We equip inspection and firefighting robots for industrial sites and fire services. We need an unmanned, battery-electric tracked chassis on which our different superstructures can be mounted.

1. Carry 250 kg, with its centre of mass up to 150 mm above the deck. Our superstructures stand on feet with holes for M8 screws, at 100 mm pitch in two rows 500 mm apart.
2. No more than 1000 mm wide, 1550 mm long and 600 mm high; mass 275 kg without superstructure.
3. Drive at 5 km/h on the level with the load, for two hours on a charge.
4. With the load, climb and descend 30 degrees for a minute at a time, slowly if need be, and hold there with the power off.
5. Cross a 150 mm step and a 300 mm gap. Keep 120 mm under the hull when loaded. Instruments ride on top, so rubble must not jar them.
6. 48 V on board, to suit our chargers; 4 kW of drive power for short periods.
7. Work outdoors in mud, dust and rain, to IP64.
8. Stop from the handset and from a control on the machine, without relying on software. Superstructures must be able to add their own stop buttons.
9. When dead, be towed by a 1 t or 1.5 t bow shackle, without opening the hull.
10. Tracks must be changeable on site with hand tools.
11. 60 a year. Factory cost under 20,000 euros each, with no more than 5,000 euros of tooling in all.
12. The maker is a general machine builder with sheet-metal, welding and machining shops. Foundries, forges, moulders, gear cutters, heat treaters and platers are within reach, as are the usual component dealers.

---

**What the slope and the load ask**

I give places as y forward from the robot's middle and z up from the ground, in mm. My mass tally comes to 304 kg, so the loaded robot weighs 554 kg, or 5.4 kN. On 30 degrees that is 2.7 kN downhill. Rolling drag, which I take as a tenth of the weight, adds 0.5 kN. At a sprocket with a pitch radius of 149 mm, each side needs 3.2 kN / 2 x 0.149 m = 238 N m. On the level it needs about 40.

A 2 kW, 1500 rpm servo motor gives 12.7 N m. Through 15:1 at 90 % that is 170 N m continuously and 425 for a few seconds. So the steep climb is overload duty, and I expect motors and drivers to bear it for a minute. The reducer is rated at 250 N m and 500 peak. At 100 rpm, 13 teeth of 72 mm pitch give 5.6 km/h. The motor's spring brake holds 24 x 15 = 360 N m, against 202 for a loaded robot parked on the slope.

**Two motors that don't fit end to end**

The obvious drive is a motor and planetary reducer in line with each sprocket. Motor, brake and encoder are 250 mm long. The hull is 534 mm wide inside, which leaves 17 mm a side for a reducer. Using the full 1000 mm of width would make that about 63, still too little for two stages at 250 N m, and a reducer standing out through the wall would have to carry the track's pull. So the motors lie lengthwise on right-angle reducers with hollow outputs.

The reducer doesn't carry the track's pull. A 40 mm shaft of 42CrMo4 runs in two 6208 bearings in its own housing, bolted through the hull wall. Peak pull and track tension make about 4.2 kN, 60 mm outside the outer bearing. That is 250 N m, or 40 MPa of bending, at the bearing, which carries 9.4 kN, about half its static rating. Peak torque puts 50 MPa of shear on the shaft's 35 mm tail.

**Getting over the step**

A front wheel on the ground would have its centre 102 mm up. A 150 mm edge would meet it above centre and only push it back. I therefore raise the idler to z 355. The track then rises in front at 56 degrees, from 143 to 287 mm, and the edge meets that ramp. The sprocket sits at the rear, out of the way of steps.

The flat run between the outer road wheels is 730 mm. With the centre of mass some 50 mm behind its middle, about 315 mm remain on the shorter side for the gap.

Wheels fixed to the hull would be cheapest, but would pass every stone to the instruments. Torsion bars would cross the hull and take the battery's room. I use four trailing arms a side with bought coil-over shocks. The most heavily loaded wheel carries 750 N, which puts 830 N on its shock. At 44 N/mm the spring gives 19 mm, 2 of them already in it at full droop, so the shock sinks 17 of its 54 mm. The front springs are stiffer, at 81 N/mm, because braking and the track's pull load them.

**Running gear as one unit**

Pivots on the 3 mm hull wall would be cantilevers, bored on a hull over a metre long. Instead, two 6 mm plates of S355 make a frame for each side and hold every pivot pin at both ends. The frame slides onto three stub axles. One side carries 2.7 kN loaded. If a bump triples that and half lands on one stub, it takes 4 kN at 105 mm from the wall. That is 420 N m and 197 MPa in its hollow shank, against a yield of 335 in S355 bar of that size. Fatigue at its welds isn't shown and must be worked out before release.

The track is a bought rubber band with aramid cords, 150 mm wide. Steel links would be heavier and hard on floors. Its two rows of lugs run between paired wheel discs. A slider carries the idler, pushed forward by a screw through a spring: 45 N/mm x 23 mm = 1.03 kN. A stone can drive the idler back 14 mm against spring and buffer. With the screw backed off, the slider goes back 40 mm, which frees about 60 mm of track for levering it off over the idler.

**A hull that opens from above and stays dry**

The hull is folded and welded S235. Its 8 mm deck takes M8 threads on the superstructures' 100 mm grid, and the same screws hold the two lids. With one set of holes the rows would jump 264 mm from lid to lid, off the grid. So the rear lid's side rows have a second set, 36 mm further back, which makes the jump 300 and costs ten more sealed screws. Gaskets are squeezed from 2 to 1.6 mm, down to steel washers, so a superstructure's feet stand on metal. Screw heads have bonded seals or nylon washers, shafts have lip seals, and a membrane vent evens out the pressure. No cable leaves the hull for a moving part.

There is no fan. I estimate that the hull sheds the 200 W lost in level driving at 20 K above the air. Four kilowatts is therefore a half-hour rating, after which thermistors cut it back.

A 48 V, 60 Ah lithium iron phosphate pack lies under the front lid. Descents charge it. Charging stops at 95 %, and the free 5 % takes 520 kJ, or 95 m of loaded height. Two resistors serve a pack that is full or cold.

The stop loop runs through the handset's receiver, a deck socket for the superstructure and two buttons. One on the nose alone would be 1.4 m away from someone caught by a track at the rear, so the other sits in the middle of the stern, 0.3 m from either track. It lies below the deck and 46 mm inside the tracks' ends. At its own height of 384 mm, though, the tracks curve away and it stands some 40 mm further back than they do. A bar or ledge there would press it in reversing, and the robot would stand until someone twists it out. So it still needs a guard ring like the nose's, which the model doesn't have. A safety relay stops the drivers, then drops contactor and brakes. For towing, a pendant with its own 24 V plugs into the deck and releases the brakes while its button is held. It is to come with every robot, but isn't in the model yet: a hand case with a rechargeable 2 Ah battery, a fuse, a spring-return button and 3 m of lead. The brakes draw 2 A, so it lasts about an hour.

**Sixty a year with 5,000 euros of tooling**

The robot has 32 wheel discs, nearly 2,000 a year, which would invite die casting. One die would use up the tooling money, so discs, arms and sprockets are machined from 6061, which also helps the mass. Plates, lids and brackets are laser-cut and, where needed, folded. Posts and cross members are sawn tube. Stub journals and frame bores are finished after welding, since weld distortion would otherwise stop the frames going on.

**Putting it together**

The hull is welded, machined and painted. Drivers and gearmotors go in through the rear opening, and the output housings from outside. Side frames, complete but for the outer discs, slide onto the stubs. Each track goes on sideways together with its loose sprocket, then the outer discs follow. Controls, battery and lids come last.

**Check against the brief**

The stop and the limits on slopes guard people, so the robot can't be released until both are tested.

- Load of 250 kg: by the sums above the shocks bear it, and the stubs a single blow; the stubs' fatigue is open, and a proof load is to be tested.
- Feet: met, with M8 at 100 mm pitch in rows 500 mm apart round each lid, and on one grid across both by the rear lid's second set. Two places a side between the lids have no hole. Over the rear lid, a foot that reaches more than 29 mm from its hole toward a screw of the other set needs a hole for that screw's head.
- Size: met at 907 x 1400 x 517 mm against 1000 x 1550 x 600, over the wheel caps' screws and without aerials.
- Mass: missed, 304 kg against 275. Hull and lids are 78 kg of it. Steel keeps the welding cheap, and an aluminium hull, which the model doesn't have, is where I would save first. A question to the buyer: will 304 kg do, or shall I work out that hull, which will cost more, can't have the steel stubs welded in and has yet to be shown to save the whole 29 kg?
- Speed: met, 5.6 km/h against 5.
- Two hours: to be tested. I reckon 0.75 kW at the tracks and 0.2 kW lost, so 2.9 kWh lasts about three hours.
- 30 degrees: torque met; the minute's heating and the grip are to be tested. I estimate that it stands to 34 degrees with the load's centre at 150 mm, to be confirmed on a tilt table. Above 20 degrees it must creep and not turn. A driver with a handset can't judge the slope from afar, so a tilt sensor on the control tray tells the control board, which enforces both, small corrections of course apart. It does the same if the sensor falls silent. These limits are to be tested.
- Holding: brake torque met, 1.8 times; the grip is to be tested here too.
- Step and gap: the geometry allows the step. The gap isn't shown, since its 15 mm to spare hang on an estimated centre of mass, which must be found by weighing. Both are to be tested.
- Clearance: met, 155 mm less 5 for the floor's screw heads and 10 of sinking, so about 140 when loaded, against 120.
- Ride over rubble: to be tested.
- 48 V and 4 kW: met by the pack and two motors of 2 kW; the estimated half hour is to be tested for heat. A question to the buyer: do your chargers give 58.4 V, and which plug have they?
- IP64: to be tested.
- Stop: the circuit provides for handset, machine and superstructure; to be tested. The machine has one stop button on the nose and one on the stern; from elsewhere the handset must serve. The stern's button still lacks its guard ring.
- Towing: not met until the pendant that releases the brakes is added to the parts. The eye, 16 mm thick with a 14 mm hole, takes both shackles, with pins of 11 and 13 and jaws of 17 and 19, and the hull stays shut. The pull on the 5 mm stern plate is to be worked out.
- Track change: met with hand tools, by taking off sprocket and outer discs; the quicker way, levering the track over the idler, is to be tested.
- Volume: met; nothing needs a dedicated line.
- Cost and tooling: not costed; parts, hours and welding jigs must be priced against the 20,000 and 5,000 euros. Bought track, shocks and drives, laser-cut sheet and the absence of moulds and dies serve it.

One more trade-off: the battery lifts straight out, but only after 18 lid screws and any superstructure above it.

design.py (build123d, millimetres) builds the pieces and their assembly, and ends with product, the parts list, where each made piece names the folder of its shop programs. Its other words: bodies: what moves as one, the first standing still; joins: how the copies of a body hold; joints: a tree, each at 0 in the pose drawn; stops: copies that meet at the end of a range; loops: pins that close a linkage; couples: gears, screws, belts and cables; followers: pushed along until they touch; rolls: how it runs on the floor; springs: their two ends; cables: drawn only; order: each copy with the way it comes from, and how far; show: about six seconds of the product at work; along: threaded on before the wire is fixed; bends: pressed aside as the other moves; carries: the load of its use; yearly: how many are made in a year; spec: the ratings, loads, sizes and flows of such a product; drives: what moves each axis; tools: tool points with their payload. Part 1 of 4:

FILE: design.py
"""Medium tracked robot chassis. x to its right, y forward, z up; places in the side elevation are (y, z)."""
import math

from build123d import *


SIDES = (-1, 1)  # left, right
EDGE = 0.5  # chamfer on turned edges
LEAD = 1  # lead-in of seats and shaft ends
PRESS = 0.04  # interference of pressed bushes, pins, axles and hubs
RUN = 0.04  # play of pins, taken off the pin
WELD_GAP = 0.3  # play of spigots and tabs that are welded in

# Hull
HULL_HALF, WALL, STERN_T, FLOOR, BEND_R = 270, 3, 5, 3, 4
HULL_IN = HULL_HALF - WALL
BELLY, DECK_TOP, DECK = 155, 430, 8
EAVES = DECK_TOP - DECK
FLOOR_TOP = BELLY + FLOOR
NOSE_Y, STERN_Y, DECK_REAR, SEAM_Y = 623, -635, -583, -560
FLOOR_LINE = [(SEAM_Y, BELLY), (531, BELLY), (NOSE_Y, 298), (NOSE_Y, EAVES)]  # upright part of the nose
STERN_LINE = [(DECK_REAR, EAVES), (STERN_Y, 334), (STERN_Y, 203), (-590, BELLY), (SEAM_Y, BELLY)]
TOW_EYE, TOW_EYE_R, TOW_HOLE, TOW_T, TOW_FOOT = (-650, 221), 14, 14, 16, (207, 245)  # takes the bow shackles of 1 and 1.5 t, RR-C-271
MOUNTS = [(453, 284), (83, 384), (-286, 284)]  # stub axles that carry the side frames
POST_W, POST_D, POST_WALL, POST_L = 50, 30, 2, 256
POST_IN = HULL_IN - POST_D
CROSS_H, CROSS_WALL = 15, 1.5
STUB_SPIGOT, STUB_D, STUB_PROUD, STUB_TAP, STUB_BORE = 30, 45, 5, 28, (20, 88)
SEAT_W, SEAT_H, SEAT_T, SEAT_CORNER = 200, 150, 12, 42
NOSE_Z, ISOLATOR_X, STOP_X, BREATHER_X = 360, -185, 0, 185  # on the upright nose, where a payload leaves them free
ISOLATOR_NECK, STOP_NECK, BREATHER_NECK, NECK_PLAY = 40, 22, 16, 0.3
SHROUD_D, SHROUD_WALL, SHROUD_L = 88.9, 3.2, 42  # rings of tube, which stand further out than the stop's head and the isolator's knob

# Lids and covers
LID_T, LID_HALF, LID_GRID, LID_EDGE, LID_RIM = 4, 262, 100, 14, 14
LID_SCREW_X, SECOND_SET = 250, 36  # the rear lid's side rows have a second set of screws, so far behind the first, on the front lid's grid
FRONT_LID, REAR_LID = (402, 4), (-312, 5)  # middle, and grid steps along the hull
GASKET_T, GASKET_SET = 2, 1.6  # as cut, and as squeezed
LID_STOP, COVER_STOP = (8.4, 16), (6.4, 12)  # washers in the gaskets' holes, on which the screws draw lids and covers down
BONDED_SEALS = {5: (5.7, 7, 9.2, 1), 8: (8.7, 10.6, 14, 1), 10: (10.7, 12.6, 16, 1.5)}  # under the hull's screws: lip's bore, ring's bore, outside, thickness
SOCKET_WASHER = (3.2, 7, 0.5)  # nylon, seals the sockets' screws
CLOSE_HOLE = {5: 5.4, 8: 8.5, 10: 10.5}  # screw holes that the lip of such a seal covers
LID_Z = DECK_TOP + GASKET_SET
PANEL_AT, PANEL_W, PANEL_L, PANEL_OPENING = (170, 74), 144, 196, (104, 154)
PANEL_SCREWS = [(x, y) for x in (-62, 62) for y in (-87, 0, 87)]
AERIALS = [(-40, 64), (40, 64), (40, -68)]
PANEL_PORTS = [(x, y) for y in (54, 19, -16) for x in (-15, 15)]
*DATA_PORTS, TOW_PORT, BUTTON_PORT, LOOP_PORT = PANEL_PORTS  # three data sockets, the socket that releases the brakes, the power button, and the socket of the stop loop
CAPPED_PORTS = [*DATA_PORTS, TOW_PORT]
PAYLOAD_SOCKET, PORT_HOLE, AERIAL_HOLE = (0, -58), 16.2, 6.5
COVER_X, COVER_DOWN, COVER_W, COVER_H, COVER_T, COVER_OPENING = 181, 52, 130, 80, 3, (100, 42)
COVER_SCREWS = [(x, y) for x in (-57, 0, 57) for y in (-32, 32)]
CHARGE_X, SOCKET_FLANGE, SOCKET_PITCH, SOCKET_HOLE = 29, 32, 24, 22

# Track, 150 x 72 x 44, and the wheels that it runs on
TRACK_X, TRACK_W, LINKS = 375, 150, 44
BAND, TREAD, LUG, CORD = 23, 9, 30, 14  # CORD: pitch line above the inner face
TRACK_HOLE, HOLE_TAPER = (22, 38), 1.5  # the holes shorten toward the tread
TREAD_BEVEL, INNER_BEVEL = (3.5, 18), 3.5  # the band thins to its edges
TREAD_BARS = [[(14, 11), (51, -28), (60, -28), (63, -24), (63, -18), (24, 23), (14, 23)],  # the two bars of a chevron are staggered; outlines at their roots, (across, forward on the upper run)
              [(-14, 20), (-14, 29), (-26, 29), (-69, 2), (-69, -9), (-63, -15), (-56, -15)]]
TREAD_ROOT, TREAD_DRAFT = 6, 12
LUG_FOOT, LUG_TIP, LUG_ROOT = (28, 25, 32), (32, 10, 19), 4  # from the middle, across, along
ROAD_R, IDLER_R, ROLLER_R = 70, 90, 50
AXLE_Z = TREAD + BAND + ROAD_R
IDLER = (583, 355)
ROLLERS = [(180, 435), (-222, 435)]
SPROCKET, TEETH, ROOT_R, TIP_R, TOOTH_ANGLE = (-528, 238), 13, 135, 158, -4.6
TOOTH_BASE, TOOTH_NOSE, TOOTH_ROOT, TOOTH_HALF = 35, 6, 6, 7
RIM_R, RIM_IN, RIM_HALF, RIM_ROUND, WEB_HALF, SPROCKET_BORE = 125, 116, 13, 4, 11, 60
SPROCKET_HOLE, SPROCKET_HOLE_R, SPROCKET_HOLE_ANGLE = 39, 79.5, 9.6
HUB_SCREW_R, HUB_SCREW_ANGLE, HUB_CAP_R, HUB_CAP_T, HUB_LOBE_R, HUB_LOBE_BLEND = 37, 19.6, 44.5, 6, 10, 10

# Wheel discs on fixed axles; sizes across are from the middle of the track
DISC_IN, DISC_OUT, DISC_FACE = 43, 75, 71
BEARING_D, BEARING_OD, BEARING_W, BEARING_AT = 20, 47, 20.6, 45.5  # 3204
BEARING_OUT = BEARING_AT + BEARING_W
BEARING_SEAT = BEARING_OD - 0.015  # N7, since the outer ring turns; shoulder and cap hold it endwise
DISC_HUB_R, DISC_POCKET = 34, 22  # inner side
CAP_D, CAP_T, CAP_SCREW_R, CAP_POCKET, CAP_FLOOR = 72, 6, 30, 39, 75
CAP_ROUND, RECESS_BLEND = 1.5, 2
IDLER_BEVEL = 5  # on the rim's inner edge, which passes the front pivot's collar when the idler is drawn back
CAP_ANGLES = [41, 11, 6, 6, 25, 78, 78, 43]
AXLE_HALF, AXLE_TAP, AXLE_RELIEF, AXLE_WASHER = BEARING_OUT - 0.6, 23, (19.4, 1.5), (10.5, 30, 2.5)
SPACER_D, LIP_BORE, LIP_T = 32, 33, 1.5  # each disc's lip runs close round the spacer and keeps mud off the bearing's seal

# Side frame
PLATE_IN, PLATE_T = 35, 6
PLATE_OUT = PLATE_IN + PLATE_T
PLATE_LINE = [(594, 379), (582, 395), (560, 408), (236, 430), (180, 434), (-222, 434), (-337, 411), (-371, 389), (-371, 308), (-339, 264), (-315, 258),
              (-189, 258), (-152, 222), (-118, 222), (-101, 258), (52, 258), (94, 222), (129, 222), (144, 258), (297, 258), (320, 237),
              (534, 237), (534, 252), (543, 271), (575, 305), (594, 331)]  # the nose stays inside the track's lugs with the idler drawn right back
PLATE_WINDOW = [(358, 381), (258, 389), (258, 318), (358, 326)]
PLATE_HOLES = [((193, 349), 50), ((-47, 333), 50), ((-186, 338), 75)]
SKIRT_HOLE_D, SKIRT_HOLES = 6, [(411, 404), (411, 273), (55, 404), (55, 273), (-295, 404), (-220, 273)]
RIGGING_HOLES = [(491, 279), (318, 274), (87, 258), (-157, 258)]
EAR_R, LOBE_R, IDLER_SLOT = 18, 38, 36
BOSS_H, BOSS_PROUD = 4, 0.5  # how far pivot collars and shock bosses stand out of the plates; they are faced to width after welding
FRAME_HALF = PLATE_OUT + BOSS_H
TUBE_D, TUBE_BODY, TUBE_BORE = 42, 46, 25
STUB_JOURNAL = TUBE_BORE - 0.1  # journals and bores are both machined after welding
FRAME_WASHER, WASHER_SPIGOT, PIVOT_WASHER = (31, 5.5), 4.5, (20, 4)

# Suspension
PIVOTS = [(509, 258), (341, 258), (110, 241), (-131, 241)]
FRONT_ARM_L, ARM_L, ARM_R = 190, 242, 26
FRONT_PIVOT_R, AUX_BOSS_R, AUX_ON_ARM = 21, 18, (139, -48)
FRONT_NOTCH, FRONT_NOTCH_R = (85, 40.5), 26
ARM_GAP, ARM_POCKET, FRONT_ARM_POCKET, FRONT_POCKET_FLOOR, FORK_L = 40, (24, 92), (24, 108), -18, 24
ARM_HOLES, ARM_HOLE, DRAIN_HOLE = (110, 140, 170, 200), 20, 8
AXLE_BOSS_R, AXLE_BOSS_W, AXLE_FLANGE_R = 21, 40, 30  # each arm ends in a round barrel between two flanges
BOSS_ARC, FRONT_BOSS_ARC = (50, 260), (50, 200)  # where the barrel begins, and how far round it stands free
FLANGE_BLEND, RUN_OUT_R = 12, 31.5  # flanges and barrel run out into the arm with the cutters' radii
PIVOT_D, BUSH_OD, BUSH_L, BUSH_FLANGE, COLLAR_D, COLLAR_SPIGOT = 16, 22, 16, (28, 3), 30, 22
THRUST_PROUD, THRUST_WASHER, END_PLAY = 1, (16.3, 38, 1.5), 0.2  # each collar's spigot stands inside its plate, is faced after welding, and backs a stainless washer
PIVOT_CORD = 4  # an O-ring round each bush's flange, squeezed between arm and washer, keeps mud out
THRUST_FACE = PLATE_IN - THRUST_PROUD - THRUST_WASHER[2]
ARM_HALF = THRUST_FACE - END_PLAY - BUSH_FLANGE[1]
SHOCK_ON_ARM, SHOCK_L, SHOCK_BUMP, SHOCK_DROOP = 44, 197, 46, 8  # as the unladen robot stands, and the stroke each way from there; laden it has sunk 12 to 19 of the 54
SHOCK_TOP_Y = [382, 153, -86, -348]
SHOCK_PIN_D, SHOCK_PIN_HEAD, SHOCK_BOSS, CLIP_GROOVE = 12, (19, 2), (24, 18), (9, 1.15)
CLIP_PLAY, PIN_RECESS = 0.1, 0.8
SHOCK_SEATS, COIL_R = (60, 168), 21.5
COIL_WIRE, FRONT_COIL_WIRE = 6.5, 8  # 44 N/mm, free length 118; in front, where the track's pull lifts the wheel and braking loads it, 81 N/mm and 127
COIL_TURNS, FRONT_COIL_TURNS, FRONT_UPPER_SEAT = 7, 8, 176  # the front spring has ground ends, and a flat upper seat behind the side plate
SHOCK_BODY_TOP, BUFFER_D, BUFFER_L, BUFFER_SQUEEZE = 118, 20, 20, 9  # the buffer takes the last 9 of the stroke

# Tensioner
# With the payload on, the screw is run in until the buffer meets the slider and the key stiffens, and is locked. The spring then holds 650 N in the track and takes up
# what the arms set free; a blow or a stone drives the idler back against spring and buffer together, which take 40 J. A new track sets the screw 4 forward, 9 laden.
# Laden, braking at 0.3 g leaves 7 of slack at the sprocket, a descent of 20 deg 9 and one of 32 deg 23; the track needs 57 to clear the teeth.
SLIDER_HALF, SLIDER_H, SLIDER_NOSE = 33, 51, 21  # 1 of play between stainless guides, whose sliding faces stay bare
SIDE_PAD, SIDE_PAD_R, SIDE_PAD_Y, SIDE_PAD_SUNK, SIDE_PAD_PLAY = (100, 44, 3), 7, 512, 1.5, 0.15  # acetal, 0.5 off each painted plate
SLIDE, ADVANCE, TAKE_UP, RECOIL = 40, 27, 18, 14  # the slider back to the block, which frees 64 of track, and forward to its catch; the spring's travel each way
CATCH_AT, CATCH_HEAD, CATCH_SLOT, CATCH_TAP = (24, 500), 10, 11.5, 15  # a screw's head on the slider, in a slot of the upper guide
GUIDE_T, GUIDE_GAP, GUIDE_Y, GUIDE_TABS, TAB_L, TAB_H = 5, 52, (420, 575), (451, 515), 30, 5
BLOCK_Y, TENSION_RISE, TAB_RELIEF = 400, 2, 4
BLOCK_BOSS = (64, 25, 10)
NUT_L, NUT_SLEEVE, NUT_FLATS, NUT_HEXAGON = 25, 22, 24, 9  # the lock nut's sleeve reaches over the front shock's eye; a socket goes on its hexagon at the plates' window
RECOIL_BORE, RECOIL_DEPTH, RECOIL_OD, RECOIL_WIRE, RECOIL_COILS, RECOIL_L, RECOIL_FREE = 40, 124, 38, 6, 9, 88, 111  # 45 N/mm
RECOIL_BUFFER, BUFFER_GRIP = (8.5, 20, 50), 0.3  # bore, outside, length: about 230 N/mm; it is pushed onto the plunger's spigot
PLUNGER_T, PLUNGER_SOCKET, PLUNGER_STEM, PLUNGER_L = 8, 5, (22, RECOIL_L - RECOIL_BUFFER[2]), RECOIL_L - RECOIL
TENSION_L = 120  # headless: run in 24, it still has 8 of thread in the long lock nut
KEEPER_D, KEEPER_L, KEEPER_OFF = 6, 60, 14  # two spring pins across the slider's bore keep plunger and spring in, at 220 N, when the screw is backed off
TENSION_Z, BLOCK_FRONT, NUT_Y = IDLER[1] + TENSION_RISE, BLOCK_Y + GUIDE_T, BLOCK_Y - BLOCK_BOSS[2]
SLIDER_REAR = BLOCK_FRONT + SLIDE
SPRING_Y = SLIDER_REAR + RECOIL_DEPTH - RECOIL_L
KEEPERS = [(SPRING_Y - PLUNGER_T - TAKE_UP - KEEPER_D / 2, TENSION_Z + way * KEEPER_OFF) for way in (-1, 1)]
BACKED_OFF = TAKE_UP + SLIDE  # the slider then goes back to the block by hand

# Drive
HOUSING_X = HULL_HALF + SEAT_T
HOUSING_D, FLANGE_D, FLANGE_T, HOUSING_PILOT, HOUSING_L, HOUSING_SCREW_R = 100, 148, 14, 30, 56, 62
MAIN_D, MAIN_OD, MAIN_W, MAIN_GAP, MAIN_SHOULDER = 40, 80, 18, 30, 42  # two 6208
MAIN_SPAN = 2 * MAIN_W + MAIN_GAP
SEAL_D, SEAL_OD, SEAL_W, SEAL_AT = 50, 72, 8, 45
O_RING, O_RING_GROOVE = (138, 2), (2.8, 1.5)  # in the flange's face, outside the screws: bore and cord, width and depth
BORE_GROOVE, SHAFT_GROOVE = (83.5, 2.65), (37.5, 1.85)
SHAFT_X = HOUSING_X + MAIN_SHOULDER
COLLAR_L, HUB_SEAT_L, SHAFT_STEP, SHAFT_TAIL, TAIL_D = 16, 45, 72, 184, 35
HUB_X, HUB_D, HUB_PILOT = SHAFT_X + COLLAR_L, 90, 21.5
HUB_L = TRACK_X - WEB_HALF - HUB_X
HUB_KEY, TAIL_KEY, MOTOR_KEY = (12, 8, 36, 5), (10, 8, 70, 5), (6, 6, 32, 3.5)  # DIN 6885: width, height, length, depth in the shaft
HUB_KEY_AT, TAIL_KEY_AT, MOTOR_KEY_AT = 42, -135, 29
HUB_KEY_TURNS = (0, 180)  # the hub's press fit carries the peak torque; its two square-ended keys alone would bear it at 130 MPa
SEAT_SCREW_R = 60  # two shoulder screws under the housing's flange carry the gearmotor while the housing is off
SEAT_SHOULDER, SEAT_HOLE, SEAT_BORE = (6, 10), 7, (11.5, 5.3)  # they leave it afloat, 0.5 across and 0.3 along, so that the housing's pilot alone locates it
MOTOR_X, MOTOR_FACE, MOTOR_PILOT, MOTOR_SCREW_R, MOTOR_SHAFT, MOTOR_FLANGE = 165, 130, 110, 72.5, 22, 14  # 130 servo frame
REDUCER_NECK, MOTOR_L, MOTOR_TAIL, MOTOR_TAIL_D, RATIO = 128, 165, 250, 130, 15
MOTOR_Y = SPROCKET[0] + REDUCER_NECK

# Electrics
BATTERY, TRAY_T, TRAY_OPENING = (400, 280, 200), 2, (340, 110)
STRAP_Y, STRAP_W, STUD_X, STUD_L, STUD_HOLE, STRAP_END, PAD_T, PAD_SET = (287, MOUNTS[0][0]), 30, 217, 20, 10, 229, 3, 2.5  # each strap over a cross member
CROSS_YS, TRAY_Z = [*[y for y, z in MOUNTS], STRAP_Y[0]], FLOOR_TOP + CROSS_H
BATTERY_Y, BATTERY_Z = sum(STRAP_Y) / 2, TRAY_Z + TRAY_T
HEAT_AT, HEAT_L, HEAT_H, HEAT_T = (-85, 258), 260, 156, 6  # bedded in thermal paste on the bare wall
HEAT_SCREWS = [(y, z) for y in (-116, 116) for z in (-70, 70)]
DRIVER_AT, DRIVER_SIZE, DRIVER_BASE = (40, 0), (170, 100, 50), 5  # on the heat plate
DRIVER_SCREWS = [(y, z) for y in (-78, 78) for z in (-40, 40)]
RESISTOR_X, RESISTOR_Y, RESISTOR_SIZE, RESISTOR_EARS, RESISTOR_TAB = 40, -432, (60, 175, 30), 99, 3
SPREADER_W, SPREADER_L, SPREADER_T = 400, 226, 6  # under both resistors, bedded in thermal paste on the bare floor; sealed screws from below draw it down, and their ends take the resistors
RESISTOR_Z = FLOOR_TOP + SPREADER_T
LEDGE_W, LEDGE_T, LEDGE_TOP = 30, 10, 348
LEDGE_X = POST_IN - LEDGE_W / 2
SHELF_Y, SHELF_W, SHELF_L, SHELF_T = -195, 460, 220, 6
SHELF_TOP = LEDGE_TOP + SHELF_T
SHELF_SCREWS = [(x, y) for x in (-LEDGE_X, LEDGE_X) for y in (-20, 100)]
POWER_ROW, TERMINAL_H, BAR_W, BAR_T, BAR_PITCH = -70, 40, 20, 3, 40
FUSE_X, CONTACTOR_X, PLUS_X, MINUS_X = -185, -105, -50, 158
FUSE_STUDS, ISOLATOR_STUDS, CONTACTOR_STUDS, CONTACTOR_W, UNIT_EARS = 25, 25, 15, 46, 30
POST_XS = [PLUS_X, PLUS_X + BAR_PITCH, MINUS_X - BAR_PITCH, MINUS_X, MINUS_X + BAR_PITCH]
GUARD_W, GUARD_L, GUARD_T, GUARD_LIFT = SHELF_W, 80, 3, 60  # over all bare power metal
GUARD_HOLES = [(x, y) for x in (-222, 55, 222) for y in (-30, 30)]
ISOLATOR_BODY, ISOLATOR_DEEP = (74, 44), 56  # width and height; from its sealing face to its studs
BOARD_AT, BOARD_W, BOARD_L, BOARD_T, BOARD_CORNER, BOARD_LIFT = (-110, 45), 140, 100, 1.6, 2, 8
BOARD_HOLES = [(x, y) for x in (-65, 0, 65) for y in (-45, 45)]
FRONT_PLUGS = {"left driver": -52, "left brake": -39, "right brake": -28, "right driver": -14, "battery": 11, "deck": 24, "stop": 39.5, "receiver": 54}  # along the board's front edge
SUPPLY_PLUG_Y, PRECHARGE_PLUG_Y, COIL_PLUG_X, TOW_PLUG_Y, PLUG_RISE, PLUG_IN = 30, -12, 52, 20, 3.4, 4  # on its right, rear and left edges
CONVERTER_AT, RECEIVER_AT, PRECHARGE_AT, TILT_AT, SMALL_EARS = (75, 45), (175, 45), (-10, 30), (-204, 25), 44
PAYLOAD_CONVERTER_AT, RELAY_AT = (35, 45), (-78, 45)  # under the tray
CONVERTER, RECEIVER, PRECHARGE, RELAY, TILT = (74, 74, 32), (50, 74, 22), (28, 72, 22), (100, 74, 23), (30, 60, 20)
POWER_CABLE, STOP_CABLE, TIE_BASE, TIE_RISE, TIE_BAND = 9, 5, 19, 3.8, (3.6, 1.1)
TIE_OFF, LEAD_TIE_OFF = TIE_RISE + POWER_CABLE / 2, TIE_RISE + STOP_CABLE / 2
TIED_Z, LEDGE_LANE, FLOOR_LANE, WALL_LANE = EAVES - TIE_OFF, LEDGE_TOP - LEDGE_T - TIE_OFF, TRAY_Z + TIE_OFF, LEDGE_X
PACK_POLE_X = 14
DECK_TIES = [*[(x, -42) for x in (FUSE_X - FUSE_STUDS, *POST_XS[:3])], (ISOLATOR_X - ISOLATOR_STUDS, 175), (PACK_POLE_X, 175)]
LEDGE_TIES, FLOOR_TIES = (-270, -150, 80), (-60, 40)  # along the right ledge, and along the middle cross member
STOP_LANE, LOOP_Z, LEAD_TIE_Y, LEAD_TIE_X = POST_IN - LEAD_TIE_OFF, 400, 200, 110  # the stop's lead is tied under the deck, to the right front post and inside the nose
STERN_TIE = (-65, -95)  # the lead of the stern's stop is tied under the control tray


def towards(point, length, angle):
    return point[0] + length * math.cos(math.radians(angle)), point[1] + length * math.sin(math.radians(angle))


def bearing_of(a, b):
    return math.degrees(math.atan2(b[1] - a[1], b[0] - a[0]))


def ring_of(radius, count, start=0):
    return [towards((0, 0), radius, start + 360 * k / count) for k in range(count)]


ARM_LENGTHS = [FRONT_ARM_L] + 3 * [ARM_L]
ARM_ANGLES = [math.degrees(math.asin((pivot[1] - AXLE_Z) / length)) for pivot, length in zip(PIVOTS, ARM_LENGTHS)]
ROAD_WHEELS = [towards(pivot, -length, angle) for pivot, length, angle in zip(PIVOTS, ARM_LENGTHS, ARM_ANGLES)]
AUX_WHEEL = towards(towards(ROAD_WHEELS[0], AUX_ON_ARM[0], ARM_ANGLES[0]), AUX_ON_ARM[1], ARM_ANGLES[0] + 90)
SHOCK_FEET = [towards(wheel, SHOCK_ON_ARM, angle) for wheel, angle in zip(ROAD_WHEELS, ARM_ANGLES)]
SHOCK_TOPS = [(y, foot[1] + math.sqrt(SHOCK_L**2 - (y - foot[0]) ** 2)) for y, foot in zip(SHOCK_TOP_Y, SHOCK_FEET)]
WHEELS = [*ROAD_WHEELS, AUX_WHEEL, *ROLLERS, IDLER]
SLOPE = bearing_of(*STERN_LINE[:2])
MOTOR_SCREWS = ring_of(MOTOR_SCREW_R, 4, 45)
HOUSING_SCREWS = ring_of(HOUSING_SCREW_R, 6)
SEAT_SCREWS = ring_of(SEAT_SCREW_R, 2, 90)
HUB_SCREWS = ring_of(HUB_SCREW_R, 8)
CAP_SCREWS = ring_of(CAP_SCREW_R, 3)
SOCKET_SCREWS = ring_of(SOCKET_PITCH / math.sqrt(2), 4, 45)
GUIDE_ZS = [IDLER[1] + way * (GUIDE_GAP + GUIDE_T) / 2 for way in (-1, 1)]
STUDS = [(x, y) for y in STRAP_Y for x in (-STUD_X, STUD_X)]
SPREADER_HOLES = [(side * RESISTOR_X, y) for side in SIDES for y in (-RESISTOR_EARS, RESISTOR_EARS)]
FLOOR_SCREWS = [(x, RESISTOR_Y + y) for x, y in SPREADER_HOLES]
NOSE_HOLES = [(ISOLATOR_X, ISOLATOR_NECK + NECK_PLAY), (STOP_X, STOP_NECK + NECK_PLAY), (BREATHER_X, BREATHER_NECK + NECK_PLAY)]
GUARD_POSTS = [(x, POWER_ROW + y) for x, y in GUARD_HOLES]
SHELF_EARS = [*[(x, POWER_ROW + y) for x in (FUSE_X, CONTACTOR_X) for y in (-UNIT_EARS, UNIT_EARS)],
              *[(x, y + ear) for x, y in (CONVERTER_AT, RECEIVER_AT, PRECHARGE_AT, TILT_AT) for ear in (-SMALL_EARS, SMALL_EARS)]]
HUNG_EARS = [(x, y + ear) for x, y in (PAYLOAD_CONVERTER_AT, RELAY_AT) for ear in (-SMALL_EARS, SMALL_EARS)]
BOARD_POSTS = [(BOARD_AT[0] + x, BOARD_AT[1] + y) for x, y in BOARD_HOLES]
UP = (Align.CENTER, Align.CENTER, Align.MIN)
DOWN = (Align.CENTER, Align.CENTER, Align.MAX)


def arm_range(k):
    """How far arm k swings down until its shock is open, and up until it is closed."""
    arm, base = ARM_LENGTHS[k] - SHOCK_ON_ARM, math.dist(PIVOTS[k], SHOCK_TOPS[k])
    rest, *ends = [math.acos((arm**2 + base**2 - shock**2) / (2 * arm * base)) for shock in (SHOCK_L, SHOCK_L + SHOCK_DROOP, SHOCK_L - SHOCK_BUMP)]
    return [round(math.degrees(rest - end), 2) for end in ends]


def lid_screws(lid):
    """Screw places round a lid, from its middle."""
    steps, columns = lid[1], 2 * LID_SCREW_X // LID_GRID
    second = [(x, (j - steps / 2) * LID_GRID - SECOND_SET) for x in (-LID_SCREW_X, LID_SCREW_X) for j in range(1, steps + 1)] if lid == REAR_LID else []
    return [(i * LID_GRID - LID_SCREW_X, (j - steps / 2) * LID_GRID) for j in range(steps + 1) for i in range(columns + 1) if i in (0, columns) or j in (0, steps)] + second


def lid_opening(lid):
    return 2 * (LID_SCREW_X - LID_RIM), lid[1] * LID_GRID - 2 * LID_RIM


def shifted(points, by):
    return [(x + by[0], y + by[1]) for x, y in points]


def outline(points, plane=Plane.XY):
    """A closed outline; a third number rounds that corner."""
    with BuildSketch(plane) as sketch:
        with BuildLine():
            Polyline(*[p[:2] for p in points], close=True)
        make_face()
        for p in points:
            if len(p) > 2:
                fillet(sketch.vertices().sort_by_distance((*p[:2], 0))[0], p[2])
    return sketch.sketch


def half_section(points):
    """Half the section of a round piece, from (diameter, z); a third number chamfers that corner, a negative one rounds it."""
    with BuildSketch(Plane.XZ) as sketch:
        with BuildLine():
            Polyline(*[(p[0] / 2, p[1]) for p in points], close=True)
        make_face()
        for d, z, size in (p for p in points if len(p) > 2):
            corner = sketch.vertices().sort_by_distance((d / 2, z, 0))[0]
            if size > 0:
                chamfer(corner, size)
            else:
                fillet(corner, -size)
    return sketch.sketch


def bent_section(line, thickness, radius, plane):
    """The section of a sheet that lies to the left of the line, with its inside bend radius."""
    ways = [bearing_of(a, b) for a, b in zip(line, line[1:])]
    near, far = [line[0]], [towards(line[0], thickness, ways[0] + 90)]
    for corner, before, after in zip(line[1:], ways, ways[1:]):
        turn = (after - before + 180) % 360 - 180
        near.append((*corner, radius + thickness * (turn > 0)))
        far.append((*towards(corner, thickness / math.cos(math.radians(turn / 2)), before + 90 + turn / 2), radius + thickness * (turn < 0)))
    return outline([*near, line[-1], towards(line[-1], thickness, ways[-1] + 90), *far[::-1]], plane)


def wrap_angles(circles):
    """For circles (centre, radius) in anticlockwise order: the outward direction of the tangent from each to the next."""
    pairs = zip(circles, circles[1:] + circles[:1])
    return [bearing_of(a, b) - math.degrees(math.acos((ra - rb) / math.dist(a, b))) for (a, ra), (b, rb) in pairs]


def wrapped(circles, grow=0):
    """The outline drawn tight round those circles."""
    ways = wrap_angles(circles)
    with BuildSketch() as sketch:
        with BuildLine():
            for k, (centre, radius) in enumerate(circles):
                following, next_radius = circles[(k + 1) % len(circles)]
                CenterArc(centre, radius + grow, ways[k - 1], (ways[k] - ways[k - 1]) % 360)
                Line(towards(centre, radius + grow, ways[k]), towards(following, next_radius + grow, ways[k]))
        make_face()
    return sketch.sketch


def cover_plane(side):
    """On the outside of the stern's slope, at the middle of a cover; side 0 is midway between the covers."""
    return Plane((side * COVER_X, *towards(STERN_LINE[0], COVER_DOWN, SLOPE)), x_dir=(1, 0, 0), z_dir=(0, *towards((0, 0), 1, SLOPE - 90)))


def nose_plane(x):
    """On the outside of the upright nose, with its y pointing up."""
    return Plane((x, NOSE_Y, NOSE_Z), x_dir=(-1, 0, 0), z_dir=(0, 1, 0))


def panel(width, length, thickness, corner, holes, opening=None):
    """A flat rectangular piece; holes: (diameter, places)."""
    with BuildPart() as part:
        with BuildSketch():
            RectangleRounded(width, length, corner)
            if opening:
                RectangleRounded(*opening, 6, mode=Mode.SUBTRACT)
            for diameter, places in holes:
                with Locations(*places):
                    Circle(diameter / 2, mode=Mode.SUBTRACT)
        extrude(amount=thickness)
    return part.part


def turned(points):
    with BuildPart() as part:
        revolve(half_section(points), Axis.Z)
    return part.part


def sleeve(outside, bore, length, edge=EDGE):
    return turned([(bore, 0, edge), (outside, 0, edge), (outside, length, edge), (bore, length, edge)])


# ---------------------------------------------------------------- hull

def make_hull_floor():
    with BuildPart() as floor:
        extrude(bent_section(FLOOR_LINE, FLOOR, BEND_R, Plane.YZ), HULL_IN, both=True)
        for x, diameter in NOSE_HOLES:
            with Locations(nose_plane(x)):
                Hole(diameter / 2, FLOOR)
        with Locations(*[(*p, FLOOR_TOP) for p in FLOOR_SCREWS]):
            Hole(CLOSE_HOLE[8] / 2, FLOOR)
    return floor.part


def make_hull_stern():
    with BuildPart() as stern:
        extrude(bent_section(STERN_LINE, STERN_T, BEND_R, Plane.YZ), HULL_IN, both=True)
        with BuildSketch(*[cover_plane(side) for side in SIDES]):
            RectangleRounded(*COVER_OPENING, 6)
            with Locations(*COVER_SCREWS):
                Circle(5 / 2)
        extrude(amount=-STERN_T, mode=Mode.SUBTRACT)
        with Locations(cover_plane(0)):
            Hole((STOP_NECK + NECK_PLAY) / 2, STERN_T)
    return stern.part


def make_hull_side():
    corners = [STERN_LINE[0], *[(*p, BEND_R + STERN_T) for p in STERN_LINE[1:-1]], *[(*p, BEND_R + FLOOR) for p in FLOOR_LINE[1:-1]], FLOOR_LINE[-1]]
    with BuildPart() as side:
        extrude(outline(corners), WALL, dir=(0, 0, 1))
        for diameter, places in ((STUB_SPIGOT + WELD_GAP, MOUNTS), (HOUSING_D + 2, [SPROCKET]), (12, shifted(HOUSING_SCREWS, SPROCKET)), (8, shifted(SEAT_SCREWS, SPROCKET)),
                                 (CLOSE_HOLE[5], shifted(HEAT_SCREWS, HEAT_AT))):
            with Locations(*places):
                Hole(diameter / 2)
    return side.part


DECK_LID_HOLES = [p for lid in (FRONT_LID, REAR_LID) for p in shifted(lid_screws(lid), (0, lid[0]))]


def make_deck():
    with BuildPart() as deck:
        with BuildSketch():
            with Locations((0, (NOSE_Y + DECK_REAR) / 2)):
                Rectangle(2 * HULL_HALF, NOSE_Y - DECK_REAR)
            for lid in (FRONT_LID, REAR_LID):
                with Locations((0, lid[0])):
                    RectangleRounded(*lid_opening(lid), 6, mode=Mode.SUBTRACT)
            with Locations(PANEL_AT):
                RectangleRounded(*PANEL_OPENING, 6, mode=Mode.SUBTRACT)
        extrude(amount=DECK)
        with Locations(*DECK_LID_HOLES):
            Hole(8 / 2)
        with Locations(*shifted(PANEL_SCREWS, PANEL_AT)):
            Hole(5 / 2)
    return deck.part


def make_cross_member():
    with BuildPart() as member:
        with BuildSketch(Plane.YZ):
            RectangleRounded(POST_W, CROSS_H, 2 * CROSS_WALL)
            RectangleRounded(POST_W - 2 * CROSS_WALL, CROSS_H - 2 * CROSS_WALL, CROSS_WALL, mode=Mode.SUBTRACT)
        extrude(amount=POST_IN, both=True)
    return member.part


def post(stub_z):
    with BuildPart() as tube:
        with BuildSketch():
            RectangleRounded(POST_D, POST_W, 2 * POST_WALL)
            RectangleRounded(POST_D - 2 * POST_WALL, POST_W - 2 * POST_WALL, POST_WALL, mode=Mode.SUBTRACT)
        extrude(amount=POST_L)
        with Locations(Plane.YZ * Pos(0, stub_z - FLOOR_TOP)):
            Hole((STUB_SPIGOT + WELD_GAP) / 2)
    return tube.part


def make_end_post():
    return post(MOUNTS[0][1])


def make_middle_post():
    return post(MOUNTS[1][1])


STUB_L = TRACK_X - FRAME_HALF - HULL_HALF
STUB_ROOT, STUB_END = -(WALL + POST_D + STUB_PROUD), STUB_L + 2 * FRAME_HALF - WASHER_SPIGOT - 0.5


def stub_section(stock=0):
    """stock: what is left on journal, shoulder and end, to be milled on the welded hull."""
    bore, floor, journal, shoulder, end = STUB_BORE[0], STUB_ROOT + STUB_BORE[1], STUB_JOURNAL + 2 * stock, STUB_L + stock, STUB_END + stock
    return [(0, floor), (bore, floor), (bore, STUB_ROOT), (STUB_SPIGOT, STUB_ROOT, LEAD), (STUB_SPIGOT, 0), (STUB_D, 0), (STUB_D, shoulder, EDGE + stock), (journal, shoulder),
            (journal, end, LEAD), (0, end)]


def make_stub_axle():
    with BuildPart() as stub:
        revolve(half_section(stub_section()), Axis.Z)
        with Locations((0, 0, STUB_END)):
            CounterSinkHole(12 / 2, 12 / 2 + EDGE, STUB_TAP, 90)
    return stub.part


def make_drive_seat():
    w, h, c = SEAT_W / 2, SEAT_H / 2, SEAT_CORNER
    with BuildPart() as seat:
        extrude(outline([(w, h, 6), (c - w, h, 6), (-w, h - c, 6), (-w, c - h, 6), (c - w, -h, 6), (w, -h, 6)]), SEAT_T, dir=(0, 0, 1))
        Hole(HOUSING_D / 2)
        chamfer(seat.faces().sort_by(Axis.Z)[-1].inner_wires()[0].edges(), LEAD)
        with Locations(*HOUSING_SCREWS):
            Hole(11 / 2)
        with Locations(*[(*p, SEAT_T) for p in SEAT_SCREWS]):
            CounterBoreHole(SEAT_HOLE / 2, SEAT_BORE[0] / 2, SEAT_BORE[1])
    return seat.part


def make_tow_eye():
    foot = [(STERN_Y - TOW_EYE[0], z - TOW_EYE[1]) for z in TOW_FOOT]
    touch = [towards((0, 0), TOW_EYE_R, bearing_of((0, 0), p) + way * math.degrees(math.acos(TOW_EYE_R / math.hypot(*p)))) for p, way in zip(foot, (-1, 1))]
    with BuildPart() as eye:
        with BuildSketch():
            with BuildLine():
                Polyline(touch[0], *foot, touch[1])
                ThreePointArc(touch[1], (-TOW_EYE_R, 0), touch[0])
            make_face()
        extrude(amount=TOW_T)
        Hole(TOW_HOLE / 2)
    return eye.part


def make_nose_guard():
    return flat_ring(SHROUD_D - 2 * SHROUD_WALL, SHROUD_D, SHROUD_L)


LEDGE_Y = (MOUNTS[2][0] - POST_W / 2, MOUNTS[1][0] + POST_W / 2)
LEDGE_HOLES = [(0, SHELF_Y + y) for x, y in SHELF_SCREWS if x > 0]


def make_ledge():
    with BuildPart() as ledge:
        with Locations((0, sum(LEDGE_Y) / 2)):
            Box(LEDGE_W, LEDGE_Y[1] - LEDGE_Y[0], LEDGE_T, align=DOWN)
        with Locations(*LEDGE_HOLES):
            Hole(6 / 2)
    return ledge.part


# ---------------------------------------------------------------- lids, covers and their gaskets

def lid_shape(lid, thickness, hole, opening=None):
    return panel(2 * LID_HALF, lid[1] * LID_GRID + 2 * LID_EDGE, thickness, 2, [(hole, lid_screws(lid))], opening)


def make_front_lid():
    return lid_shape(FRONT_LID, LID_T, CLOSE_HOLE[8])


def make_rear_lid():
    return lid_shape(REAR_LID, LID_T, CLOSE_HOLE[8])


def make_front_gasket():
    return lid_shape(FRONT_LID, GASKET_T, LID_STOP[1], lid_opening(FRONT_LID))


def make_rear_gasket():
    return lid_shape(REAR_LID, GASKET_T, LID_STOP[1], lid_opening(REAR_LID))


def make_connector_plate():
    holes = [(CLOSE_HOLE[5], PANEL_SCREWS), (AERIAL_HOLE, AERIALS), (PORT_HOLE, PANEL_PORTS), (SOCKET_HOLE, [PAYLOAD_SOCKET]), (3, shifted(SOCKET_SCREWS, PAYLOAD_SOCKET))]
    return panel(PANEL_W, PANEL_L, LID_T, 4, holes)


def make_connector_gasket():
    return panel(PANEL_W, PANEL_L, GASKET_T, 4, [(COVER_STOP[1], PANEL_SCREWS)], PANEL_OPENING)


def make_blank_cover():
    return panel(COVER_W, COVER_H, COVER_T, 4, [(CLOSE_HOLE[5], COVER_SCREWS)])


def make_socket_cover():
    return panel(COVER_W, COVER_H, COVER_T, 4, [(CLOSE_HOLE[5], COVER_SCREWS), (SOCKET_HOLE, [(CHARGE_X, 0)]), (3, shifted(SOCKET_SCREWS, (CHARGE_X, 0)))])


def make_cover_gasket():
    return panel(COVER_W, COVER_H, GASKET_T, 4, [(COVER_STOP[1], COVER_SCREWS)], COVER_OPENING)


def flat_ring(bore, outside, thickness):
    return turned([(bore, 0), (outside, 0), (outside, thickness), (bore, thickness)])


def make_lid_stop():
    return flat_ring(*LID_STOP, GASKET_SET)


def make_cover_stop():
    return flat_ring(*COVER_STOP, GASKET_SET)


def seal_lip(size):
    """The rubber inside a bonded seal's ring, before the screw squeezes it."""
    bore, web, outside, t = BONDED_SEALS[size]
    crest = (bore + 0.25 * (web - bore), (bore + web) / 2)
    return turned([(bore, 0.3 * t), *[(d, -0.15 * t) for d in crest], (web, 0), (web, t), *[(d, 1.15 * t) for d in crest[::-1]], (bore, 0.7 * t)])


def make_lid_seal_ring():
    return flat_ring(*BONDED_SEALS[8][1:])


def make_lid_seal_lip():
    return seal_lip(8)


def make_cover_seal_ring():
    return flat_ring(*BONDED_SEALS[5][1:])


def make_cover_seal_lip():
    return seal_lip(5)


def make_housing_seal_ring():
    return flat_ring(*BONDED_SEALS[10][1:])


def make_housing_seal_lip():
    return seal_lip(10)


def make_socket_washer():
    return flat_ring(*SOCKET_WASHER)


# ---------------------------------------------------------------- side frame and tensioner

def make_side_plate():
    with BuildPart() as plate:
        with BuildSketch() as shape:
            add(outline([(*p, 6) for p in PLATE_LINE]))
            with Locations(*ROLLERS):
                Circle(EAR_R)
            with Locations(MOUNTS[2]):
                Circle(LOBE_R)
            with Locations(IDLER):
                SlotOverall(2 * SLIDE + IDLER_SLOT, IDLER_SLOT, mode=Mode.SUBTRACT)  # for the idler's axle, open to the front
            add(outline([(*p, 8) for p in PLATE_WINDOW]), mode=Mode.SUBTRACT)
            with Locations(*[(y, z) for y in GUIDE_TABS for z in GUIDE_ZS]):
                Rectangle(TAB_L + WELD_GAP, GUIDE_T + WELD_GAP, mode=Mode.SUBTRACT)
            with Locations((BLOCK_Y + GUIDE_T / 2, IDLER[1])):
                Rectangle(GUIDE_T + WELD_GAP, TAB_L + WELD_GAP, mode=Mode.SUBTRACT)
        extrude(amount=PLATE_T)
        for diameter, places in [(COLLAR_SPIGOT + WELD_GAP, PIVOTS), (SHOCK_BOSS[1] + WELD_GAP, SHOCK_TOPS), (BEARING_D, ROLLERS), (TUBE_D + WELD_GAP, MOUNTS),
                                 (SKIRT_HOLE_D, SKIRT_HOLES), (5, RIGGING_HOLES), *[(d, [p]) for p, d in PLATE_HOLES]]:
            with Locations(*places):
                Hole(diameter / 2)
    return plate.part


def tube_section(stock=0):
    """stock: what is left in the bore, to be reamed in the welded frame."""
    bore, lead = TUBE_BORE - stock, LEAD + stock / 2
    return [(bore, -FRAME_HALF, lead), (TUBE_D, -FRAME_HALF, EDGE), (TUBE_D, -PLATE_IN), (TUBE_BODY, -PLATE_IN), (TUBE_BODY, PLATE_IN),
            (TUBE_D, PLATE_IN), (TUBE_D, FRAME_HALF, EDGE), (bore, FRAME_HALF, lead)]


def make_frame_tube():
    return turned(tube_section())


def make_slider_guide():
    with BuildPart() as guide:
        with BuildSketch():
            with Locations((0, sum(GUIDE_Y) / 2)):
                Rectangle(2 * PLATE_IN, GUIDE_Y[1] - GUIDE_Y[0])
            with Locations(*[(0, y) for y in GUIDE_TABS]):
                Rectangle(2 * (PLATE_IN + TAB_H), TAB_L)
            ends = -SLIDE - CATCH_SLOT / 2, ADVANCE + CATCH_HEAD / 2
            with Locations((CATCH_AT[0], CATCH_AT[1] + sum(ends) / 2)):
                SlotOverall(ends[1] - ends[0], CATCH_SLOT, rotation=90, mode=Mode.SUBTRACT)  # in the lower guide it lets mud out
        extrude(amount=GUIDE_T)
    return guide.part


def block_foot():
    """The block's outline with its two tabs, and a relief for the mill on both sides of each."""
    with BuildSketch() as foot:
        Rectangle(2 * PLATE_IN, GUIDE_GAP)
        with GridLocations(2 * PLATE_IN, TAB_L + 2 * TAB_RELIEF, 2, 2):
            Circle(TAB_RELIEF, mode=Mode.SUBTRACT)
        Rectangle(2 * (PLATE_IN + TAB_H), TAB_L)
    return foot.sketch


def make_tension_block():
    with BuildPart() as block:
        extrude(block_foot(), GUIDE_T)
        with BuildSketch():
            with Locations((0, TENSION_RISE)):
                SlotOverall(*BLOCK_BOSS[:2])
        extrude(amount=-BLOCK_BOSS[2])
        with Locations((0, TENSION_RISE)):
            Hole(16 / 2)
    return block.part


SLIDER_L, SLIDER_RECESS = IDLER[0] - SLIDER_REAR, SPACER_D + 0.4
KEEPER_HOLES = shifted(KEEPERS, (-IDLER[0], -IDLER[1]))
CATCH_SEAT = Plane((CATCH_AT[1] - IDLER[0], SLIDER_H / 2, CATCH_AT[0]), x_dir=(1, 0, 0), z_dir=(0, 1, 0))


def slider_outline():
    h = SLIDER_H / 2
    return outline([(-SLIDER_L, -h), (SLIDER_NOSE, -h, 12), (SLIDER_NOSE, h, 12), (-SLIDER_L, h)])


def pad_pocket():
    with BuildSketch() as pocket:
        with Locations((SIDE_PAD_Y - IDLER[0], 0)):
            RectangleRounded(SIDE_PAD[0] + 2 * SIDE_PAD_PLAY, SIDE_PAD[1] + 2 * SIDE_PAD_PLAY, SIDE_PAD_R + SIDE_PAD_PLAY)
    return pocket.sketch


def make_idler_slider():
    with BuildPart() as slider:
        extrude(slider_outline(), SLIDER_HALF, both=True)
        with Locations(Plane.XY.offset(SLIDER_HALF), Plane((0, 0, -SLIDER_HALF), z_dir=(0, 0, -1))):
            CounterBoreHole(BEARING_D / 2, SLIDER_RECESS / 2, SLIDER_HALF - ARM_HALF)
        with Locations(Plane((-SLIDER_L, TENSION_RISE, 0), z_dir=(-1, 0, 0))):
            CounterSinkHole(RECOIL_BORE / 2, RECOIL_BORE / 2 + LEAD, RECOIL_DEPTH, 90)
        with Locations(*KEEPER_HOLES):
            Hole(KEEPER_D / 2)
        with BuildSketch(Plane.XY.offset(-SLIDER_HALF), Plane.XY.offset(SLIDER_HALF - SIDE_PAD_SUNK)):
            add(pad_pocket())
        extrude(amount=SIDE_PAD_SUNK, mode=Mode.SUBTRACT)
        with Locations(CATCH_SEAT):
            Hole(6 / 2, CATCH_TAP)
    return slider.part


def make_slider_pad():
    return panel(*SIDE_PAD, SIDE_PAD_R, [])


def make_keeper_pin():  # ISO 8752
    d, half, wall, taper, slot = KEEPER_D, KEEPER_L / 2, 1.2, 1.3, 0.7
    with BuildPart() as pin:
        revolve(half_section([(d - 2 * wall, -half), (d - wall, -half), (d, taper - half), (d, half - taper), (d - wall, half), (d - 2 * wall, half)]), Axis.Z)
        with Locations((-d / 2, 0)):
            Box(d, slot, KEEPER_L, mode=Mode.SUBTRACT)
    return pin.part


def make_spring_plunger():  # its spigot ends the recoil before the spring is solid
    d, (stem, length), floor, spigot = RECOIL_BORE - 0.4, PLUNGER_STEM, PLUNGER_SOCKET - PLUNGER_T, RECOIL_BUFFER[0] + BUFFER_GRIP
    return turned([(0, floor), (17, floor), (17, -PLUNGER_T), (d, -PLUNGER_T, EDGE), (d, 0, EDGE), (stem, 0), (stem, length, EDGE), (spigot, length), (spigot, PLUNGER_L, EDGE), (0, PLUNGER_L)])


def nut_section():
    """The lock nut as turned, from its face on the block."""
    corners, rise, shoulder = 28, 1.5, NUT_L - NUT_HEXAGON
    return half_section([(16, 0), (NUT_SLEEVE, 0, EDGE), (NUT_SLEEVE, shoulder), (corners, shoulder, rise), (corners, NUT_L, rise), (16, NUT_L)])


def nut_outline():
    with BuildSketch() as flats:
        RegularPolygon(NUT_FLATS / 2, 6, major_radius=False)
    return flats.sketch


def make_tension_nut():
    with BuildPart() as nut:
        revolve(nut_section(), Axis.Z)
        extrude(nut_outline(), NUT_L, mode=Mode.INTERSECT)
    return nut.part

def make_recoil_buffer():
    return flat_ring(*RECOIL_BUFFER)


def make_recoil_spring():
    with BuildPart() as spring:
        Cylinder(RECOIL_OD / 2, RECOIL_L, align=UP)
        Hole(RECOIL_OD / 2 - RECOIL_WIRE)
    return spring.part


def countersink(screw, bottom, top):
    """The bore of a washer for a screw to ISO 10642, from the top down."""
    head, hole = 2.24 * screw, screw + 0.5
    return [(head, top), (hole, top - (head - hole) / 2), (hole, bottom)]


def make_frame_washer():
    (outside, thickness), spigot = FRAME_WASHER, TUBE_BORE - 0.2
    return turned([(spigot, -WASHER_SPIGOT, EDGE), (spigot, 0), (outside, 0), (outside, thickness, EDGE), *countersink(12, -WASHER_SPIGOT, thickness)])


def make_pivot_washer():
    outside, thickness = PIVOT_WASHER
    return turned([(outside, 0), (outside, thickness, EDGE), *countersink(6, 0, thickness)])


COLLAR_SIZES = (PIVOT_D, COLLAR_SPIGOT, COLLAR_D, PLATE_T + THRUST_PROUD, BOSS_H)
BOSS_SIZES = (SHOCK_PIN_D, SHOCK_BOSS[1], SHOCK_BOSS[0], PLATE_T + BOSS_PROUD, PLATE_IN - ARM_GAP / 2)


def weld_boss(bore, spigot, outside, depth, height, stock=0, below=0, above=0):
    """stock, below, above: what is left in the bore and on the ends, to be machined in line on the welded frame."""
    low, high, lead = -depth - below, height + above, EDGE + stock / 2
    return turned([(bore - stock, low, lead + below), (spigot, low, EDGE + below), (spigot, 0), (outside, 0), (outside, high, EDGE + above), (bore - stock, high, lead + above)])


def make_pivot_collar():
    return weld_boss(*COLLAR_SIZES)


def make_shock_boss():
    return weld_boss(*BOSS_SIZES)


# ---------------------------------------------------------------- suspension

ARM_CIRCLES = [((0, 0), ARM_R), ((ARM_L, 0), ARM_R)]
FRONT_ARM_CIRCLES = [((0, 0), ARM_R), (AUX_ON_ARM, AUX_BOSS_R), ((FRONT_ARM_L, 0), FRONT_PIVOT_R)]
ARM_BORES = [((0, 0), BEARING_D), ((SHOCK_ON_ARM, 0), SHOCK_PIN_D), ((ARM_L, 0), BUSH_OD)]
FRONT_ARM_BORES = [*ARM_BORES[:2], (AUX_ON_ARM, BEARING_D), ((FRONT_ARM_L, 0), BUSH_OD)]
POCKET_R, DRAIN_AT = 8.5, SHOCK_ON_ARM - DRAIN_HOLE
FROM_ABOVE = Plane((0, ARM_R, 0), x_dir=(1, 0, 0), z_dir=(0, 1, 0))


def both_faces(point):
    return [Plane((*point, way * ARM_HALF), z_dir=(0, 0, way)) for way in (-1, 1)]


def arm_outline(circles):
    """Drawn tight round those circles, with the flange of the axle's boss."""
    with BuildSketch() as shape:
        add(wrapped(circles))
        Circle(AXLE_FLANGE_R)
        fillet(shape.vertices().filter_by(lambda v: v.X > 0 and abs(math.hypot(v.X, v.Y) - AXLE_FLANGE_R) < 0.01), FLANGE_BLEND)
    return shape.sketch


def round_barrel(arc):
    """What is taken away between the flanges of an arm's end, and leaves the barrel."""
    with BuildSketch() as room:
        with BuildLine() as way:
            CenterArc((0, 0), AXLE_BOSS_R + RUN_OUT_R, *arc)
        SlotArc(way.wire(), 2 * RUN_OUT_R)
    return room.sketch


def make_swing_arm():
    with BuildPart() as arm:
        extrude(arm_outline(ARM_CIRCLES), ARM_HALF, both=True)
        extrude(round_barrel(BOSS_ARC), AXLE_BOSS_W / 2, both=True, mode=Mode.SUBTRACT)
        for point, diameter in ARM_BORES:
            with Locations(*both_faces(point)):
                CounterSinkHole(diameter / 2, diameter / 2 + EDGE, counter_sink_angle=90)
        with BuildSketch(FROM_ABOVE):
            with Locations((sum(ARM_POCKET) / 2, 0)):
                RectangleRounded(ARM_POCKET[1] - ARM_POCKET[0], ARM_GAP, POCKET_R)  # for the shock's foot
            with Locations((ARM_L + FORK_L, 0)):
                RectangleRounded(4 * FORK_L, ARM_GAP, POCKET_R)  # the fork clears the next shock's spring
            with Locations(*[(x, 0) for x in ARM_HOLES]):
                Circle(ARM_HOLE / 2)
        extrude(amount=-2 * ARM_R, mode=Mode.SUBTRACT)
    return arm.part


def front_arm_outline():
    with BuildSketch() as shape:
        add(arm_outline(FRONT_ARM_CIRCLES))
        with Locations(FRONT_NOTCH):
            Circle(FRONT_NOTCH_R, mode=Mode.SUBTRACT)
        fillet(shape.vertices().sort_by_distance((*FRONT_NOTCH, 0))[:2], 4)
    return shape.sketch


def make_front_arm():
    with BuildPart() as arm:
        extrude(front_arm_outline(), ARM_HALF, both=True)
        extrude(round_barrel(FRONT_BOSS_ARC), AXLE_BOSS_W / 2, both=True, mode=Mode.SUBTRACT)
        for point, diameter in FRONT_ARM_BORES:
            with Locations(*both_faces(point)):
                CounterSinkHole(diameter / 2, diameter / 2 + EDGE, counter_sink_angle=90)
        with BuildSketch(FROM_ABOVE):
            with Locations((sum(FRONT_ARM_POCKET) / 2, 0)):
                RectangleRounded(FRONT_ARM_POCKET[1] - FRONT_ARM_POCKET[0], ARM_GAP, POCKET_R)
        extrude(amount=FRONT_POCKET_FLOOR - ARM_R, mode=Mode.SUBTRACT)
        with Locations(FROM_ABOVE * Pos(DRAIN_AT, 0)):
            Hole(DRAIN_HOLE / 2)
    return arm.part


PIVOT_HALF, PIVOT_TAP = FRAME_HALF, 16  # as long as the frame is wide, so that its screws can't draw the plates onto the arm
PIVOT_LAND = PIVOT_HALF - 9  # from here on it is pressed into the outer collar, so that only the bushes turn


def pivot_section(stock=0):
    """With stock for grinding, it has one diameter all along."""
    h, d, land = PIVOT_HALF, PIVOT_D - RUN, PIVOT_D + PRESS
    outside = [(PIVOT_D + stock, z, LEAD + stock / 2) for z in (-h, h)] if stock else [(d, -h, LEAD), (d, PIVOT_LAND), (land, PIVOT_LAND), (land, h, LEAD)]
    return [(0, PIVOT_TAP - h), (6, PIVOT_TAP - h), (6, -h, EDGE), *outside, (6, h, EDGE), (6, h - PIVOT_TAP), (0, h - PIVOT_TAP)]


def make_pivot_pin():
    return turned(pivot_section())


def shock_pin(grip):
    d, (head, height), (root, width), groove = SHOCK_PIN_D - RUN, SHOCK_PIN_HEAD, CLIP_GROOVE, -grip - CLIP_PLAY
    return turned([(0, height - PIN_RECESS), (SHOCK_PIN_D, height - PIN_RECESS), (SHOCK_PIN_D, height), (head, height, EDGE), (head, 0), (d, 0), (d, groove), (root, groove),
                   (root, groove - width), (d, groove - width), (d, groove - 4, LEAD), (0, groove - 4)])


UPPER_HALF = PLATE_OUT + BOSS_PROUD


def make_upper_shock_pin():
    return shock_pin(2 * UPPER_HALF)


def make_lower_shock_pin():
    return shock_pin(2 * ARM_HALF)


def make_pivot_bush():
    flange, t = BUSH_FLANGE
    return turned([(PIVOT_D, t - BUSH_L, 0.4), (BUSH_OD + PRESS, t - BUSH_L, 0.4), (BUSH_OD + PRESS, 0), (flange, 0), (flange, t), (PIVOT_D, t, 0.4)])


def make_thrust_washer():
    return flat_ring(*THRUST_WASHER)


def o_ring(bore, cord):
    with BuildPart() as ring:
        Torus((bore + cord) / 2, cord / 2)
    return ring.part


def make_pivot_o_ring():
    return o_ring(BUSH_FLANGE[0], PIVOT_CORD)


PISTON_ROOM_TOP, PISTON_T = 112, 9
PISTON_TOP = PISTON_ROOM_TOP - SHOCK_DROOP


def shock_eye():
    with BuildPart() as eye:
        with Locations(Plane.YZ):
            Cylinder(13, 22)
            fillet(eye.edges().filter_by(GeomType.CIRCLE), 3)
            Cylinder(9, ARM_GAP - 0.4)
    return eye.part


def make_shock_body():
    """From the lower eye upward; the piston's room ends the stroke both ways."""
    seat, top, floor = SHOCK_SEATS[0], SHOCK_BODY_TOP, PISTON_TOP - PISTON_T - SHOCK_BUMP
    with BuildPart() as body:
        revolve(half_section([(0, 8), (16, 8), (20, 29), (32, 29, 2), (32, seat - 3), (50, seat - 3, -1.2), (50, seat, -1.2), (30, seat),
                              (30, top, 1), (10.1, top), (10.1, PISTON_ROOM_TOP), (22, PISTON_ROOM_TOP), (22, floor), (0, floor)]), Axis.Z)
        with BuildSketch(Plane.XY.offset(32)):
            RectangleRounded(8, 38, 2)  # the two lugs of the spring's collar
        extrude(amount=16)
        add(shock_eye())
        with Locations(Plane.YZ):
            Hole(SHOCK_PIN_D / 2)
    return body.part


def make_shock_buffer():
    return turned([(10.1, 0), (BUFFER_D, 0, 1), (BUFFER_D, BUFFER_L, -3), (10.1, BUFFER_L)])


def piston_rod(seat, crown):
    """From the piston upward; crown is the outline over the spring's seat, as (diameter, height)."""
    cup, piston = SHOCK_BODY_TOP + BUFFER_L + SHOCK_BUMP - BUFFER_SQUEEZE, PISTON_TOP - PISTON_T
    with BuildPart() as rod:
        revolve(half_section([(0, piston), (21.9, piston), (21.9, PISTON_TOP), (10, PISTON_TOP), (10, cup), (25, cup), (25, seat - 3), (29, seat - 3), (29, seat), (44, seat), (44, seat + 3, -1.2),
                              *[(d, seat + z, *corner) for d, z, *corner in crown], (18, SHOCK_L - 8), (0, SHOCK_L - 8)]), Axis.Z)
        with Locations((0, 0, SHOCK_L)):
            add(shock_eye())
        with Locations(Plane.YZ * Pos(0, SHOCK_L)):
            Hole(SHOCK_PIN_D / 2)
    return rod.part


def make_shock_rod():
    return piston_rod(SHOCK_SEATS[1], [(36, 4), (34, 11, -3), (18, 12)])


def make_front_rod():
    return piston_rod(FRONT_UPPER_SEAT, [(18, 4)])
